We sell office chairs and want our own caster in place of a bought-in one. Five go under each chair, on wood and tile floors at home and at work, and customers fit and replace them by hand.

1. Volume is 1,000,000 casters a year, at no more than 0.60 euro each, packed.
2. Five casters carry chair and user, 150 kg together. Crossing a threshold, a caster may bear its whole share at one side. It must also take a sideways knock of 150 N at floor level, from either side.
3. It fits our chair legs, which have the socket for the standard 11 x 22 mm stem: bore 11.1 mm, at least 23 mm deep, with a 0.7 mm chamfer at the mouth and a flat face round it.
4. It goes in with a push of less than 150 N, holds against a pull of at least 20 N when the chair is lifted, and comes out without tools.
5. From the floor to the face that the leg stands on is 70 mm at most.
6. It follows the push from any heading, turns all the way round, and sweeps no more than 60 mm from the stem's axis. Turning on the spot must not scuff the floor.
7. It rolls quietly, leaves no marks, and its rolling parts look clear.
8. Hair, dust and damp mopping must not stop it. Shoes must not rub on the rolling parts from above or behind.
9. Mass is 160 g at most, as chairs ship by parcel.
10. The maker is a plastics moulder with a small metal-forming shop. It cannot harden steel, and assembly is by straight pushes on simple presses, without screws or glue.

## Design

**Loads, and where the stem can go**

150 kg on five casters is 150 x 9.81 / 5 = 294 N each. Chairs never share evenly, so I size for 350 N, all of it on one side at a threshold. For the knock I take half of that, 175 N at the floor.

The room decides the layout. The stem needs a long sleeve to resist tilting, about 28 mm. Above a single 50 mm wheel, that sleeve alone takes the height to 78 mm, against 70 allowed. Ahead of a single wheel, its axis must be about 34 mm from the axle (25 of wheel, 7 of sleeve, 2 of air). The wheel's tail then sweeps 59 mm before it has any cover, and a cover takes it past 60. So I use two wheels and let the sleeve come down between them. Two independent wheels also reduce the scuffing: when the caster turns, they roll opposite ways, where one wide wheel would scrub. If the stem stands still, the trail still drags them sideways.

A larger wheel crosses thresholds better. But cover, sleeve and collar need 13.5 mm above the wheel, so a 60 mm wheel gives 73.5 mm. I take 50 mm, which puts the leg's face at 63.5 mm.

The axle trails the stem by 19 mm. The sleeve's foot then passes the axle boss with about 6 mm between them, which ribs can bridge. More trail steers more firmly, but each millimetre adds up to 350 N·mm of tilt, and beyond about 27 mm the cover's corner leaves the 60 mm circle.

**A swivel that turns under load**

If the collar stood on the sleeve, its friction would act at about 6 mm radius: at a coefficient of 0.1, that is 350 x 0.1 x 6 = 210 N·mm of drag. A 6 mm ball under the stem's foot brings the thrust almost onto the axis. It has to be hard, so it is bought. The collar stays 1.4 mm clear of the sleeve.

When one wheel bears the whole 350 N, its line of force is 25 mm from the stem's axis. The sleeve takes this tilt as two side forces about 25 mm apart, so they are about 350 N each. The stem's worst case is the knock: 175 N x 61 mm gives 10,700 N·mm under the collar, or 127 MPa in the 9.5 mm journal. Low-carbon heading steel bears this without hardening. The stem is cold headed with its collar and ball cup, then two grooves are turned and it is zinc plated against damp.

The upper groove holds an open ring of 1.2 mm spring wire, 11.6 mm across when free, which the 11.1 mm socket squeezes. A plain press fit would need tight sockets and would wear with each replacement.

The body must also stay on the stem when the chair is lifted. A 0.7 mm wire ring in the lower groove springs out under a bead in the sleeve. The bead is only 0.225 mm deep, a 5% stretch on its 9 mm bore, so the moulding can be stripped off a plain pin instead of needing a collapsing core. Such a shallow bead needs help: a 20 degree cone in the stem's groove pushes the ring outward harder than the bead's 30 degree flank pushes it in. The body drops about 1.1 mm before this locks.

**One moulding for cover, sleeve and axle**

Die-cast zinc would be stiff, but the body has some 20 cm3: about 130 g in zinc and 23 g in nylon. The 160 g limit settles it, and price agrees. PA6 also runs well on greased steel and stands the stripping.

The hood runs from the tower round the stem to 5.8 mm below the axle at the tail, about 3.3 mm off the treads. The mould draws the tower's hollows upward, then two halves open along the axle and leave a parting line on the hood. The 39 mm tower is hollowed and ribbed, because a solid one would sink and cool slowly. A central wall and 12 mm wide ribs tie the axle boss to sleeve and hood.

The axle is headed steel with a knurled seat, pressed into the boss against a lip. With 350 N on one wheel, 10.75 mm beyond the seat, its 8 mm journal sees 74 MPa. The knock at the floor, 25 mm down, is worse: 175 x 25 / 50.8 = 86 MPa.

**Clear wheels that are soft outside and slippery inside**

One material can't do all three jobs. Hard clear plastic is noisy on tile; a soft wheel can't hold a bearing. So a polycarbonate core carries a clear TPU tread, moulded over it and keyed through 16 holes. Eight spokes, 14 mm wide and just under 2 mm thick on average, hold it up: if one bears 350 N alone, it sees about 13 MPa.

Polycarbonate is a poor bearing, so a white acetal hub is pressed through the core. Ball bearings would cost four a caster, and walking speed doesn't need them. The closed part of the hub's bore is about 11.6 mm long: 350 / (8 x 11.6) = 3.8 MPa on average, with an estimated peak of 19 MPa because the load lies towards its outer end.

To hold the wheel I compare a separate clip with fingers in the hub. The clip is two more pieces and a fiddly step. Four fingers snap behind a square shoulder on the axle, with 0.5 mm of catch each. The price is that wheels never come off again; the customer replaces the whole caster. Inward thrust goes from the core to a guard ring on the body, over about 50 mm2, or 3.5 MPa on average. That ring also overlaps the hub by 1 mm and keeps hair from the axle.

**Assembly by straight pushes**

Treads are moulded on their cores and their gates trimmed; hubs are pressed in. The axle goes into the body and its ends are greased. A wheel is pushed on each side until it clicks. The ball drops into the greased sleeve. The press pushes each ring over a cone set on the stem's end, then pushes a collet shut in a taper, which closes the ring to size. Last, the stem is pushed in until the lower ring snaps.

**Check against the brief**

1. Volume: moulding, heading and wire coiling suit it. Price: not costed; pieces, assembly and packing must be added up against 0.60 euro before release. The one-piece body, plain bearings and snap fits serve it.
2. Load: with each load taken alone, the steel sees 127 MPa at most and yields at about 180 even when annealed; the spokes see 13 against about 60. The hub's bore isn't shown to last: its 19 MPa peak governs, so creep and wear there must be worked out. A knock on top of a full load on one wheel is to be tested, and so are the body's ribs. So is the stem's cup, where contact pressure is an estimated 1.3 GPa and the ball will bed in slightly; if the swivel then drags, the cup's 3.5 mm radius must come closer to the ball's 3 mm. Knock: missed for now. At 175 N the fingers bend to an estimated 53 MPa, against about 65 for a brief load, and a hard knock can mark the ends of the hub's bore. That margin is too thin, as nothing else holds the wheel on under a sitter. The fingers must be stouter; their section has to be worked out together with the push-on force and the room they need to spring open.
3. Socket: met, with a 10.95 x 22 mm stem in the 11.1 x 23 mm bore and a 0.4 mm root within the 0.7 mm chamfer.
4. Push and pull: estimated at 120 N in and 28 N out, to be tested. A hand can pull that without tools. The ring can hang 0.7 mm off centre and relies on the socket's chamfer.
5. Height: met, 63.5 mm.
6. Sweep: met, about 52 mm at the hood's rear corner. Nothing limits the turn. Following the push is to be tested. So is scuffing: about a still stem the treads slide sideways, and if that marks the floor, their TPU must change.
7. Clear look: partly met; core and tread are clear, but the small hub is white. Clear polycarbonate would run poorly there, so I ask the buyer: may the hub stay white? Noise and marking: to be tested.
8. Shoes: to be tested. The hood stands 5 mm proud of the treads above and behind, so a flat shoe meets it first, but the outer 8 mm of each wheel lies beyond its edge; if a toe rubs there, the hood must be widened. Hair and mopping: to be tested. Nothing is sealed, and the tower's open pockets collect dust.
9. Mass: about 140 g by estimate (steel 52, wheels 64, body 23), to be weighed.
10. Maker's limits: met, with one press tool still to be tried. Springing the stem's two rings on by hand would be no straight push, so the cone and the tapered collet make it two. The only hardened piece that the shop can't make is bought.

Two more points stay open. The sleeve's draft leaves the upper journal 0.19 to 0.28 mm of play, a little more than I want, so the journal must be thicker. And some hubs will be loose in their cores at the ends of the moulding scatter; two ribs still key them, but they can rattle, so the 0.1 mm press fit must be resized for that scatter.

The model that follows doesn't have the stouter fingers, the thicker journal or the resized press fit yet. Next:

1. Size and redraw the hub's fingers. This holds up release.
2. Make the press tool for both rings, then try fitting, push, pull and lifting. This holds up release.
3. Get the buyer's answer on the hub's colour. Release waits for a yes.
4. Work out creep and wear in the hub's bore, and resize the hub's press fit and the stem's upper journal. This holds up release.
5. Add up the price against 0.60 euro. This holds up release.

design.py (build123d, millimetres) builds the pieces and their assembly, and ends with product, the parts list, where each made piece names the folder of its shop programs. Its other words: bodies: what moves as one, the first standing still; joins: how the copies of a body hold; joints: a tree, each at 0 in the pose drawn; flexible: thin and springy; stops: copies that meet at the end of a range; order: each copy with the way it comes from, and how far; show: about six seconds of the product at work; stands: false if it is held, hung or bolted down; mounted: what a wall, door or bench holds; part_of: the larger machine; in_place: wound, tied or threaded where it sits; carries: the load of its use; yearly: how many are made in a year; spec: the ratings, loads, sizes and flows of such a product.

FILE: design.py
"""Hooded twin-wheel chair caster with clear 50 mm wheels."""
from math import cos, radians, sin, sqrt, tan

from build123d import *


# Layout
RATING = 350                # newtons on one caster
WHEEL_D = 50
AXLE_Z = WHEEL_D / 2
TRACK = 33                  # between the wheels' middles
OFFSET = 19                 # from the axle to the swivel axis
COLLAR_Z = 63.5             # from the floor to the face that the chair stands on
PLAY = 0.2                  # of running fits, off the shaft
DRAFT = 1
CORE_DRAFT = 0.5            # on ribs and deep cores
BLEND = 0.4                 # at the roots of flanges

# Stem, from the collar's top. It mates with the standard 11 x 22 (7/16 x 7/8 inch) chair socket.
STEM_D, STEM_H = 10.95, 22
TIP_D, TIP_H = 8, 0.9
COLLAR_D, COLLAR_H, COLLAR_EDGE, COLLAR_ROOT = 14.5, 2.3, 0.7, 0.8
GRIP_GROOVE_D, GRIP_GROOVE_W, GRIP_GROOVE_Z = 7.8, 2.4, 14  # deep enough for the ring to be closed past its springback
UPPER_D = 9.5                                               # the upper of two journals, which run in the sleeve's stepped bore
LOWER_D = 8.75
PIVOT_L, PIVOT_CHAMFER, STEP_Z, STEP_L = 28, 0.6, -10, 0.8
# The retaining groove's square shoulder pushes the ring in. When the body is pulled, the groove's cone wedges the ring
# under the sleeve's ledge; it is more slender than the ledge, so the ring can't close.
KEEP_APEX_D, KEEP_CONE, KEEP_ROOT, KEEP_UP = 7.1, 20, 0.2, 7  # KEEP_UP: from the foot to the shoulder
FOOT_Z = -COLLAR_H - PIVOT_L
KEEP_SHOULDER_Z = FOOT_Z + KEEP_UP

# Rings and ball
GRIP_WIRE, GRIP_D, GRIP_GAP = 1.2, 11.6, 60                 # wire, outside when free, degrees left open; an 11.1 socket closes it
GRIP_TURN = -75                                             # where the gap looks
KEEP_WIRE, KEEP_D, KEEP_GAP = 0.7, 9.45, 30                 # as it sits in the sleeve's groove
KEEP_FREE_D = 9.7                                           # so it presses into that groove
KEEP_SPARE = 0.3                                            # how far the ring's middle passes the sleeve's ledge
BALL_D = 6
CUP_R, CUP_H = 3.5, 1                                       # in the stem's foot; roomy, so that the journal takes the side load
BALL_Z = COLLAR_Z + FOOT_Z + CUP_H - BALL_D / 2
GRIP_FLOAT = GRIP_GROOVE_W - GRIP_WIRE                      # the grip ring is captive, and free in its groove
GRIP_Z = COLLAR_Z + GRIP_GROOVE_Z + GRIP_WIRE / 2
KEEP_Z = COLLAR_Z + KEEP_SHOULDER_Z - KEEP_WIRE / 2

# Wheel, from its middle plane outward
WHEEL_W = 19
CROWN_R = 8.5
RIM_D, RIM_BORE, RIM_CHAMFER = 32.5, 27, 1.5
KEY_D, KEY_T = 38.5, 2                                      # flange that keys the tread
KEY_HOLES, KEY_HOLE_D, KEY_PCD = 16, 1.4, 35.2
SPOKES, SPOKE_T, SPOKE_W, SPOKE_BLEND = 8, 2, 14, 0.7
SPOKE_TURN = 15
NAVE_D, NAVE_BORE = 17, 12                                  # the bore is drafted from its middle
CAP_D, CAP_Z, CAP_EDGE, CAP_DOME, CAP_ROUND = 21.5, 8.2, 1, 1.3, 0.5
CAP_T = 1.5                                                 # over the axle's end
MARK_D, MARK_W = 15.8, 0.2                                  # fine circle on the cap
HUB_D, HUB_TAPER = NAVE_BORE + 0.1, 0.3                     # pressed into the nave
SPLINE_D = 1                                                # two half-round ribs in the nave key it to the hub
HUB_BORE, HUB_LEAD = 8, 0.4                                 # at the fingers
# The bore is a closed ring up to FINGER_Z. Beyond it, four fingers stand in a window and snap behind the axle's head.
FINGER_Z, RAMP_Z, BEAD_Z, BEAD_W = 2.5, 3.5, 6.75, 0.3      # root, ramp, catching face and its land
FINGER_ROOT_D, FINGER_TIP_D, BEAD_D = 10.8, 9.6, 6.8
HUB_WINDOW, PAIR_W, SLIT_W = 8.8, 6.2, 0.8                  # across the window, a pair of fingers and its slit

# Axle
AXLE_L, AXLE_LEAD, AXLE_END_D = 49, 0.6, 5.5
HEAD_D = HUB_BORE - PLAY
SEAT_BORE, SEAT_L, SEAT_LEAD = 9, 11.5, 0.3
LIP_BORE = 8.1                                              # the seat is pressed home against this lip in the boss
SEAT_D = SEAT_BORE + 0.1                                    # knurled: the crests rise 0.15 more and bite into the boss; drawn plain
NECK_D, NECK_CONE, NECK_ROOT = 6.4, 20, 0.2                 # groove for the hub's fingers
END_PLAY = 0.25                                             # of each wheel, each way
NECK_START, NECK_END = TRACK / 2 + FINGER_Z, TRACK / 2 + BEAD_Z + END_PLAY

# Body, from the axle's middle
WALL = 2.3
ARCH_R = 28.4               # under the hood
HOOD_W, HOOD_R, HOOD_CROWN, HOOD_EDGE = 36, 30.1, 1, 0.4
HOOD_FROM, HOOD_TO = 50, 200                                # degrees up from the front
TAIL_Z, TAIL_CORNER = -5.8, 3
SEAM = 0.1                  # the parting line along the hood
TOWER_D, TOWER_TOP, TOWER_ROUND = 39, 33.5, 13
TOWER_FOOT = -4.5
TOWER_RIBS, TOWER_RIB_T, POCKET_FLOOR = 6, 1.4, 0.5
SLEEVE_D, SLEEVE_TOP = 14, 34.8
SLEEVE_FOOT_D = 13                                          # clear of the treads
SLEEVE_BORE, SLEEVE_LEAD, BALL_PROUD = 9.8, 0.5, 2
# The ring's groove lies under a short, rounded bead that strips off the mould's pin; the bore above is wider than the groove.
LOWER_BORE, LEDGE_ANGLE, LEDGE_LAND = 9, 30, 0.6
WEB_T, WEB_FOOT = 2.5, -4                                   # the central wall
WINDOW_R = 25
PAD_D, PAD_R, PAD_W, PAD_ANGLES = 5, 24.5, 3, (114, 176)    # round pads in the window
RIB_W, LEVEL_RIB_T = 12, 1.8                                # the level rib runs from the tower to the hood's tail
STRUT_T, STRUT_ANGLES = 3.4, (30, 60, 90)                   # from the axle boss to sleeve and hood
BOSS_D, BOSS_L = 15.5, TRACK - WHEEL_W - 2 * END_PLAY
GUARD_BORE, GUARD_L = 12.6, TRACK - 2 * (CAP_Z + END_PLAY)  # a ring at each end keeps hair off the axle and takes the nave's thrust


def slope(length, angle=DRAFT):
    return length * tan(radians(angle))


def polar(radius, angle):
    return radius * cos(radians(angle)), radius * sin(radians(angle))


def sleeve_bore(z):
    """The point (r, z) of the sleeve's drafted bore, z from the axle."""
    return SLEEVE_BORE / 2 - slope(SLEEVE_TOP - z, CORE_DRAFT), z


def keep_cone(r):
    """The point (r, z) on the cone of the stem's retaining groove."""
    return r, KEEP_SHOULDER_Z - (r - KEEP_APEX_D / 2) / slope(1, KEEP_CONE)


def neck_cone(r):
    """The point (r, z) on the cone that leads from the axle's journal down to its neck."""
    return r, NECK_START + (HEAD_D / 2 - r) / slope(1, NECK_CONE)


def hub_bore(z):
    """The point (r, z) of the hub's drafted bore, z from the wheel's middle."""
    return HUB_BORE / 2 + slope(RAMP_Z - z, CORE_DRAFT), z


def hub_inside():
    """The hub's hollow as (r, z): mouth, bore, the fingers' ramp, and the room for the axle's end."""
    mouth, bead, floor = hub_bore(HUB_LEAD - WHEEL_W / 2), BEAD_D / 2, CAP_Z + CAP_EDGE + CAP_DOME - CAP_T
    return [(mouth[0] + HUB_LEAD, -WHEEL_W / 2), mouth, hub_bore(RAMP_Z), (bead, BEAD_Z - BEAD_W),
            (bead - slope(floor - BEAD_Z), floor), (0, floor)]


def axle_outline():
    """Half the axle as (r, z), without its groove. The journal follows the draft of the hub's bore"""
    seat, head, end = SEAT_D / 2, HEAD_D / 2, AXLE_L / 2
    root = hub_bore(-WHEEL_W / 2)[0] - PLAY / 2
    return [(seat, SEAT_L / 2), (root, SEAT_L / 2 + seat - root), (head, TRACK / 2 + RAMP_Z), (head, end - AXLE_LEAD),
            (AXLE_END_D / 2, end), (0, end)]


def corners(sketch, *points):
    return [sketch.vertices().sort_by_distance((*p, 0))[0] for p in points]


def make_hood():
    """Crowned band over the wheels; its two halves meet in the parting line."""
    half, top = HOOD_W / 2, HOOD_R + HOOD_CROWN
    with BuildPart() as hood:
        with BuildSketch(Plane.XY.rotated((0, -HOOD_FROM, 0))) as section:
            with BuildLine():
                Line((top + SEAM, 0), (top, SEAM))
                TangentArc((top, SEAM), (HOOD_R, half), tangent=(-slope(1), 1))
                Polyline((HOOD_R, half), (ARCH_R - 1, half), (ARCH_R - 1, 0))
                mirror(about=Plane.XZ)
            make_face()
            fillet(corners(section, (HOOD_R, half), (HOOD_R, -half)), HOOD_EDGE)
        revolve(axis=Axis((0, 0, 0), (0, -1, 0)), revolution_arc=HOOD_TO - HOOD_FROM)
        with BuildSketch(Plane.YZ) as tail:
            side, end = half + SEAM, TAIL_Z + slope(half)
            Polygon((0, TAIL_Z), (side, end), (side, top + 1), (-side, top + 1), (-side, end), align=None)
            fillet(corners(tail, (side, end), (-side, end)), TAIL_CORNER)
        extrude(amount=top + 1, both=True, mode=Mode.INTERSECT)
    return hood.part


def make_pockets():
    """The hollows of the tower, between its wall, the sleeve and the ribs."""
    outer, inner, depth = TOWER_D / 2 - WALL, SLEEVE_D / 2, TOWER_TOP - TOWER_FOOT - WALL
    lean, floor = slope(depth, CORE_DRAFT), TOWER_TOP - depth
    with BuildPart() as pockets:
        with BuildSketch(Plane.XZ) as section:
            Polygon((0, TOWER_TOP), (0, floor), (outer - lean, floor), (outer, TOWER_TOP), align=None)
            fillet(corners(section, (outer - lean, floor)), TOWER_ROUND - WALL)
            Polygon((0, TOWER_TOP), (0, floor), (inner + lean, floor), (inner, TOWER_TOP), align=None, mode=Mode.SUBTRACT)
        revolve(axis=Axis.Z)
        split(bisect_by=Plane.XY.offset(POCKET_FLOOR))
        for k in range(TOWER_RIBS // 2):
            with BuildSketch(Plane.YZ.rotated((0, 0, k * 360 / TOWER_RIBS))):
                with Locations((0, floor + depth / 2)):
                    Trapezoid(TOWER_RIB_T + 2 * lean, depth, 90 - CORE_DRAFT)
            extrude(amount=TOWER_D / 2, both=True, mode=Mode.SUBTRACT)
        with Locations((-OFFSET, 0, 0)):
            Cylinder(ARCH_R + WALL, TOWER_D, rotation=(90, 0, 0), mode=Mode.SUBTRACT)
    return pockets.part


def make_body():
    swivel = Plane.XZ.shift_origin((OFFSET, 0, 0))
    swivel_axis = Axis((OFFSET, 0, 0), (0, 0, 1))
    ball_z, keep_z = BALL_Z - AXLE_Z, KEEP_Z - AXLE_Z
    floor = ball_z + BALL_D / 2 - BALL_PROUD
    reach = ARCH_R + WALL / 3
    hood, pockets = make_hood(), make_pockets()
    with BuildPart() as body:
        # Tower and hood, less the wheel arches
        with BuildSketch(swivel) as tower:
            with Locations((0, TOWER_FOOT)):
                Rectangle(TOWER_D / 2, TOWER_TOP - TOWER_FOOT, align=Align.MIN)
            fillet(corners(tower, (TOWER_D / 2, TOWER_FOOT)), TOWER_ROUND)
        revolve(axis=swivel_axis)
        add(hood)
        with BuildSketch(Plane.YZ):
            middle, mouth = (ARCH_R + slope(y - HOOD_W / 2, CORE_DRAFT) for y in (0, HOOD_W))
            Polygon((-HOOD_W, 0), (-HOOD_W, -mouth), (0, -middle), (HOOD_W, -mouth), (HOOD_W, 0), align=None)
        revolve(axis=Axis.Y, mode=Mode.SUBTRACT)
        with Locations((OFFSET, 0, 0)):
            add(pockets, mode=Mode.SUBTRACT)
        # Central wall with its window
        with BuildSketch(Plane.XZ):
            Circle(reach)
            with Locations((0, WEB_FOOT)):
                Rectangle(2 * reach, 2 * reach, align=(Align.CENTER, Align.MIN), mode=Mode.INTERSECT)
            with BuildSketch(mode=Mode.SUBTRACT):
                Circle(WINDOW_R)
                Rectangle(reach, reach, align=(Align.MAX, Align.MIN), mode=Mode.INTERSECT)
        extrude(amount=WEB_T / 2, both=True)
        with BuildSketch(Plane.XZ):
            with Locations([polar(PAD_R, angle) for angle in PAD_ANGLES]):
                Circle(PAD_D / 2)
        extrude(amount=PAD_W / 2, both=True, taper=DRAFT)
        # Ribs and axle boss
        with BuildSketch(Plane.XZ):
            Rectangle(2 * reach, LEVEL_RIB_T)
        extrude(amount=RIB_W / 2, both=True, taper=CORE_DRAFT)
        for angle in STRUT_ANGLES:
            with BuildSketch(Plane.XZ):
                with Locations(polar(reach / 2, angle)):
                    Rectangle(reach, STRUT_T, rotation=angle)
            extrude(amount=RIB_W / 2, both=True, taper=CORE_DRAFT)
        with BuildSketch(Plane.XZ):
            Circle(BOSS_D / 2)
        extrude(amount=GUARD_L / 2, both=True, taper=DRAFT)
        for side in (Plane.XZ, Plane.ZX):
            with BuildSketch(side.offset(GUARD_L / 2)):
                Circle(GUARD_BORE / 2)
            extrude(amount=(BOSS_L - GUARD_L) / 2, mode=Mode.SUBTRACT)
        # The axle's seat, with its lead-in and the lip that stops the axle
        with BuildSketch():
            seat, lip, end, stop = SEAT_BORE / 2, LIP_BORE / 2, BOSS_L / 2, (SEAT_L + SEAT_D - SEAT_BORE) / 2
            Polygon((0, -end), (seat + SEAT_LEAD, -end), (seat, 2 * SEAT_LEAD - end), (seat, stop), (lip, stop + seat - lip),
                    (lip, end), (0, end), align=None)
        revolve(axis=Axis.Y, mode=Mode.SUBTRACT)
        # Sleeve
        with BuildSketch(swivel):
            Polygon((0, 0), (BALL_D / 2, 0), (SLEEVE_FOOT_D / 2, floor - 1), (SLEEVE_D / 2, ARCH_R),
                    (SLEEVE_D / 2, SLEEVE_TOP), (0, SLEEVE_TOP), align=None)
        revolve(axis=swivel_axis)
        # Its bore, with the seat for the ball, the groove for the retaining ring and the bead over it
        with BuildSketch(swivel) as bore:
            lower, groove, ledge = LOWER_BORE / 2, KEEP_D / 2, keep_z + KEEP_SPARE
            flank = (groove - lower) / slope(1, LEDGE_ANGLE)
            land = ledge + flank + LEDGE_LAND
            bead = [(groove, ledge), (lower, ledge + flank), (lower, land), sleeve_bore(land + 2 * SLEEVE_LEAD)]
            Polygon((0, ball_z), (BALL_D / 2, ball_z), (BALL_D / 2, floor), (lower - slope(ledge - floor, CORE_DRAFT), floor),
                    (lower, ledge - KEEP_WIRE - flank), (groove, ledge - KEEP_WIRE), *bead,
                    sleeve_bore(SLEEVE_TOP - 2 * SLEEVE_LEAD), (SLEEVE_BORE / 2 + SLEEVE_LEAD, SLEEVE_TOP), (0, SLEEVE_TOP), align=None)
            fillet(corners(bore, *bead), BLEND)
            with Locations((0, ball_z)):
                Circle(BALL_D / 2)
            split(bisect_by=Plane.YZ)
        revolve(axis=swivel_axis, mode=Mode.SUBTRACT)
    return body.part


def make_stem():
    shank, collar, upper, lower = STEM_D / 2, COLLAR_D / 2, UPPER_D / 2, LOWER_D / 2
    with BuildPart() as stem:
        with BuildSketch(Plane.XZ) as section:
            Polygon((0, FOOT_Z), (lower - PIVOT_CHAMFER, FOOT_Z), (lower, FOOT_Z + PIVOT_CHAMFER), (lower, STEP_Z - STEP_L),
                    (upper, STEP_Z), (upper, -COLLAR_H), (collar, -COLLAR_H), (collar, 0), (shank, 0),
                    (shank, STEM_H - TIP_H), (TIP_D / 2, STEM_H), (0, STEM_H), align=None)
            fillet(corners(section, (collar, 0), (collar, -COLLAR_H)), COLLAR_EDGE)
            fillet(corners(section, (upper, -COLLAR_H)), COLLAR_ROOT)
            fillet(corners(section, (shank, 0), (shank, STEM_H - TIP_H)), BLEND)
            with Locations((0, FOOT_Z + CUP_H - CUP_R)):
                Circle(CUP_R, mode=Mode.SUBTRACT)
            with Locations((GRIP_GROOVE_D / 2, GRIP_GROOVE_Z)):
                Rectangle(shank, GRIP_GROOVE_W, align=Align.MIN, mode=Mode.SUBTRACT)
            apex = (KEEP_APEX_D / 2, KEEP_SHOULDER_Z)
            Polygon(apex, keep_cone(shank), (shank, KEEP_SHOULDER_Z), align=None, mode=Mode.SUBTRACT)
            fillet(corners(section, apex), KEEP_ROOT)
        revolve(axis=Axis.Z)
    return stem.part


def open_ring(wire, outside, gap):
    """A ring of round wire whose gap looks along +x."""
    with BuildPart() as ring:
        with BuildSketch(Plane.XZ.rotated((0, 0, gap / 2))):
            with Locations(((outside - wire) / 2, 0)):
                Circle(wire / 2)
        revolve(axis=Axis.Z, revolution_arc=360 - gap)
    return ring.part


def make_grip_ring():
    return open_ring(GRIP_WIRE, GRIP_D, GRIP_GAP)


def make_retaining_ring():
    return open_ring(KEEP_WIRE, KEEP_D, KEEP_GAP)


def make_ball():
    with BuildPart() as ball:
        Sphere(BALL_D / 2)
    return ball.part


def make_axle():
    with BuildPart() as axle:
        with BuildSketch(Plane.XZ) as section:
            Polygon((0, 0), (SEAT_D / 2, 0), *axle_outline(), align=None)
            root = (NECK_D / 2, NECK_END)
            Polygon(neck_cone(HUB_BORE / 2), (HUB_BORE / 2, NECK_END), root, neck_cone(NECK_D / 2), align=None, mode=Mode.SUBTRACT)
            fillet(corners(section, root), NECK_ROOT)
            mirror(about=Plane.XZ)
        revolve(axis=Axis.Z)
    return axle.part


def make_window():
    """The opening between two spokes, drafted from both sides."""
    with BuildPart() as window:
        for z in (-WHEEL_W / 2, 0, WHEEL_W / 2):
            wider = slope(abs(z))
            with BuildSketch(Plane.XY.offset(z)) as outline:
                Polygon((0, 0), (RIM_D, 0), polar(RIM_D, 360 / SPOKES), align=None)
                offset(amount=wider - SPOKE_T / 2, kind=Kind.INTERSECTION)
                Circle(RIM_BORE / 2 + wider, mode=Mode.INTERSECT)
                Circle(NAVE_D / 2 - wider, mode=Mode.SUBTRACT)
                fillet(outline.vertices(), SPOKE_BLEND + wider)
        loft(ruled=True)
    return window.part


def make_wheel_core():
    side, rim, bore, nave, web = WHEEL_W / 2, RIM_D / 2, RIM_BORE / 2, NAVE_D / 2, SPOKE_W / 2
    window = make_window()
    with BuildPart() as core:
        # Nave, web, rim and key flange, alike on both sides; the nave lies between the hub's cap and the body's guard ring
        with BuildSketch(Plane.XZ) as section:
            root, mouth = (rim + slope(side), KEY_T / 2), (NAVE_BORE / 2 + slope(CAP_Z, CORE_DRAFT), CAP_Z)
            Polygon((NAVE_BORE / 2, 0), (KEY_D / 2, 0), (KEY_D / 2, KEY_T / 2), root, (rim, side), (bore + RIM_CHAMFER, side),
                    (bore - BLEND, web), (nave + BLEND, web), (nave - 2 * BLEND, CAP_Z), mouth, align=None)
            fillet(corners(section, root), BLEND)
            chamfer(corners(section, mouth), BLEND)
            mirror(about=Plane.XZ)
        revolve(axis=Axis.Z)
        with BuildSketch():
            with PolarLocations(HUB_D / 2, 2):
                Circle(SPLINE_D / 2)
        extrude(amount=CAP_Z - BLEND, both=True, taper=CORE_DRAFT)
        with PolarLocations(KEY_PCD / 2, KEY_HOLES, 180 / KEY_HOLES):
            Hole(KEY_HOLE_D / 2)
        with PolarLocations(0, SPOKES):
            add(window, mode=Mode.SUBTRACT)
    return core.part


def make_wheel_form():
    """The wheel's outer form, full to the axis."""
    with BuildPart() as form:
        Cylinder(WHEEL_D / 2, WHEEL_W)
        fillet(form.edges().filter_by(GeomType.CIRCLE), CROWN_R)
    return form.part


def make_tread():
    form, core = make_wheel_form(), make_wheel_core()
    with BuildPart() as tread:
        add(form)
        Hole((RIM_D - RIM_CHAMFER) / 2)
        add(core, mode=Mode.SUBTRACT)
    return tread.part


def make_hub_window():
    """The cut across the hub's tube that leaves two pairs of fingers, and two posts under the cap. The nave covers it."""
    root = FINGER_ROOT_D / 2
    with BuildPart() as fingers:
        with BuildSketch(Plane.XZ):
            Polygon((0, FINGER_Z - BLEND), (root + 2 * BLEND, FINGER_Z - BLEND), (root, FINGER_Z + BLEND),
                    (FINGER_TIP_D / 2, BEAD_Z), (0, BEAD_Z), align=None)
        revolve(axis=Axis.Z)
        Box(CAP_D, PAIR_W, WHEEL_W, mode=Mode.INTERSECT)
        Box(CAP_D, SLIT_W, WHEEL_W, mode=Mode.SUBTRACT)
    with BuildPart() as window:
        with BuildSketch(Plane.YZ):
            with Locations((0, FINGER_Z)):
                Rectangle(HUB_WINDOW, CAP_Z, align=(Align.CENTER, Align.MIN))
        extrude(amount=CAP_D / 2, both=True, taper=-CORE_DRAFT)
        split(bisect_by=Plane.XY.offset(CAP_Z), keep=Keep.BOTTOM)
        add(fingers.part, mode=Mode.SUBTRACT)
    return window.part


def make_hub():
    inner, tube, cap, edge = -WHEEL_W / 2, HUB_D / 2, CAP_D / 2, CAP_Z + CAP_EDGE
    top = edge + CAP_DOME
    dome_r = (cap ** 2 + CAP_DOME ** 2) / (2 * CAP_DOME)
    neck = (tube + slope(CAP_Z, CORE_DRAFT), CAP_Z)
    window = make_hub_window()
    with BuildPart() as hub:
        with BuildSketch(Plane.XZ) as section:
            with BuildLine():
                TangentArc((0, top), (cap, edge), tangent=(1, 0))
                Polyline((cap, edge), (cap, CAP_Z), neck, (tube, 0), (tube, -CAP_Z), (tube - HUB_TAPER, inner), *hub_inside(), (0, top))
            make_face()
            fillet(corners(section, (cap, edge)), CAP_ROUND)
            fillet(corners(section, neck), BLEND)
            with Locations((MARK_D / 2, top - dome_r + sqrt(dome_r ** 2 - MARK_D ** 2 / 4))):
                Rectangle(MARK_W, MARK_W, rotation=45, mode=Mode.SUBTRACT)
        revolve(axis=Axis.Z)
        add(window, mode=Mode.SUBTRACT)
        with PolarLocations(tube, 2), Locations((0, 0, inner)):
            Cylinder(SPLINE_D / 2, BEAD_Z - inner, align=(Align.CENTER, Align.CENTER, Align.MIN), mode=Mode.SUBTRACT)
    return hub.part


if __name__ == "__main__":
    core, tread, hub = make_wheel_core(), make_tread(), make_hub()
    near = Location((0, -TRACK / 2, AXLE_Z), (90, 0, SPOKE_TURN))
    far = Location((0, TRACK / 2, AXLE_Z), (-90, 0, -SPOKE_TURN))
    assembly = Compound(children=[
        Location((0, 0, AXLE_Z)) * make_body(),  # Body-1
        Location((0, 0, AXLE_Z), (90, 0, 0)) * make_axle(),  # Axle-1
        Location((OFFSET, 0, BALL_Z)) * make_ball(),  # Thrust ball-1
        Location((OFFSET, 0, COLLAR_Z)) * make_stem(),  # Stem-1
        Location((OFFSET, 0, GRIP_Z), (0, 0, GRIP_TURN)) * make_grip_ring(),  # Grip ring-1
        Location((OFFSET, 0, KEEP_Z)) * make_retaining_ring(),  # Retaining ring-1
        near * core,  # Wheel core-1
        near * tread,  # Tread-1
        near * hub,  # Hub-1
        far * core,  # Wheel core-2
        far * tread,  # Tread-2
        far * hub,  # Hub-2
    ])

def wheel_steps(n, way):
    return [{"put": [f"Wheel core-{n}"]},
            {"put": [f"Tread-{n}"], "from": [0, way, 0], "travel": 25},
            {"put": [f"Hub-{n}"], "from": [0, way, 0], "travel": 25}]


product = {
    "name": "Twin-wheel chair caster",
    "yearly": 1000000,

    "pieces": {
        "Body": {"folder": "body", "material": "PA6", "finish": "#2c2c2f plastic"},  # hood and tower are finely grained; drawn smooth
        "Axle": {"folder": "axle", "material": "cold-heading steel C10C", "finish": "zinc steel"},
        "Thrust ball": {"bought": f"BALL {BALL_D}"},
        "Stem": {"folder": "stem", "material": "cold-heading steel C10C", "finish": "zinc steel"},
        "Grip ring": {"folder": "grip_ring", "material": "spring steel", "finish": "zinc steel", "flexible": True},
        "Retaining ring": {"folder": "retaining_ring", "material": "spring steel", "finish": "zinc steel", "flexible": True},
        "Wheel core": {"folder": "wheel_core", "material": "PC", "finish": "clear"},
        "Tread": {"folder": "tread", "material": "TPU", "finish": "clear"},  # 90 Shore A
        "Hub": {"folder": "hub", "material": "acetal (POM)", "finish": "white plastic"},
    },
    "bodies": {
        "stem": ["Stem-1"],
        "grip ring": ["Grip ring-1"],
        "hood": ["Body-1", "Axle-1", "Thrust ball-1", "Retaining ring-1"],
        "near wheel": ["Wheel core-1", "Tread-1", "Hub-1"],
        "far wheel": ["Wheel core-2", "Tread-2", "Hub-2"],
    },
    "joins": [
        ["Axle-1", "Body-1", "press"],
        ["Retaining ring-1", "Body-1", "snap"],  # for good: a lifted body drops 1.1 mm, until the stem's cone wedges the ring
        *[[f"Hub-{n}", "Axle-1", "snap"] for n in (1, 2)],  # for good; the fingers run free in the axle's grooves
        *[[f"Tread-{n}", f"Wheel core-{n}", "overmould"] for n in (1, 2)],
        *[[f"Hub-{n}", f"Wheel core-{n}", "press"] for n in (1, 2)],
    ],
    "joints": [
        {"name": "grip ring", "type": "turn-slide", "on": "stem", "moves": "grip ring", "at": [OFFSET, 0, GRIP_Z], "axis": [0, 0, 1],
         "range": {"slide": [0, GRIP_FLOAT]}},
        {"name": "swivel", "type": "hinge", "on": "stem", "moves": "hood", "at": [OFFSET, 0, BALL_Z], "axis": [0, 0, 1]},
        {"name": "near wheel", "type": "hinge", "on": "hood", "moves": "near wheel", "at": [0, -TRACK / 2, AXLE_Z], "axis": [0, 1, 0]},
        {"name": "far wheel", "type": "hinge", "on": "hood", "moves": "far wheel", "at": [0, TRACK / 2, AXLE_Z], "axis": [0, 1, 0]},
    ],
    "stops": [{"joint": "grip ring.slide", "at": at, "between": ["Grip ring-1", "Stem-1"]} for at in (0, GRIP_FLOAT)],
    "order": [  # journals, pivot and ball get a film of silicone grease, which has no step
        {"put": ["Body-1"]},
        {"put": ["Axle-1"], "from": [0, -1, 0], "travel": 45},
        {"group": "near wheel", "steps": wheel_steps(1, -1)},
        {"put": ["@near wheel"], "from": [0, -1, 0], "travel": 25},
        {"group": "far wheel", "steps": wheel_steps(2, 1)},
        {"put": ["@far wheel"], "from": [0, 1, 0], "travel": 25},
        {"put": ["Thrust ball-1"], "from": [0, 0, 1], "travel": 35},
        {"group": "stem", "steps": [
            {"put": ["Stem-1"]},  # each ring is spread over an end, then closed to size in a collet
            {"put": ["Grip ring-1"], "in_place": "opened"},
            {"put": ["Retaining ring-1"], "in_place": "opened"}]},
        {"put": ["@stem"], "from": [0, 0, 1], "travel": 30},
    ],
    "show": [
        {"move": {"near wheel": 360, "far wheel": 360}, "seconds": 2},
        {"move": {"swivel": 360, "near wheel": 360 + 360 * TRACK / WHEEL_D, "far wheel": 360 - 360 * TRACK / WHEEL_D}, "seconds": 4},
    ],
    "carries": [{"on": ["Tread-1", "Tread-2"], "newtons": RATING, "way": [0, 0, 1]}],  # the chair holds the stem, the floor pushes back
    "spec": {"size": [70, 54, 86], "loads": [
        {"on": "Tread-1", "newtons": RATING, "way": [0, 0, 1], "at": [0, -TRACK / 2, 0]},  # one wheel alone on a threshold
        *[{"on": "Tread-1", "newtons": RATING / 2, "way": [0, way, 0], "at": [0, -TRACK / 2, 0]} for way in (1, -1)]]},  # a knock from either side
    "stands": False,
    "mounted": ["Stem-1"],
    "part_of": "office chair",
}
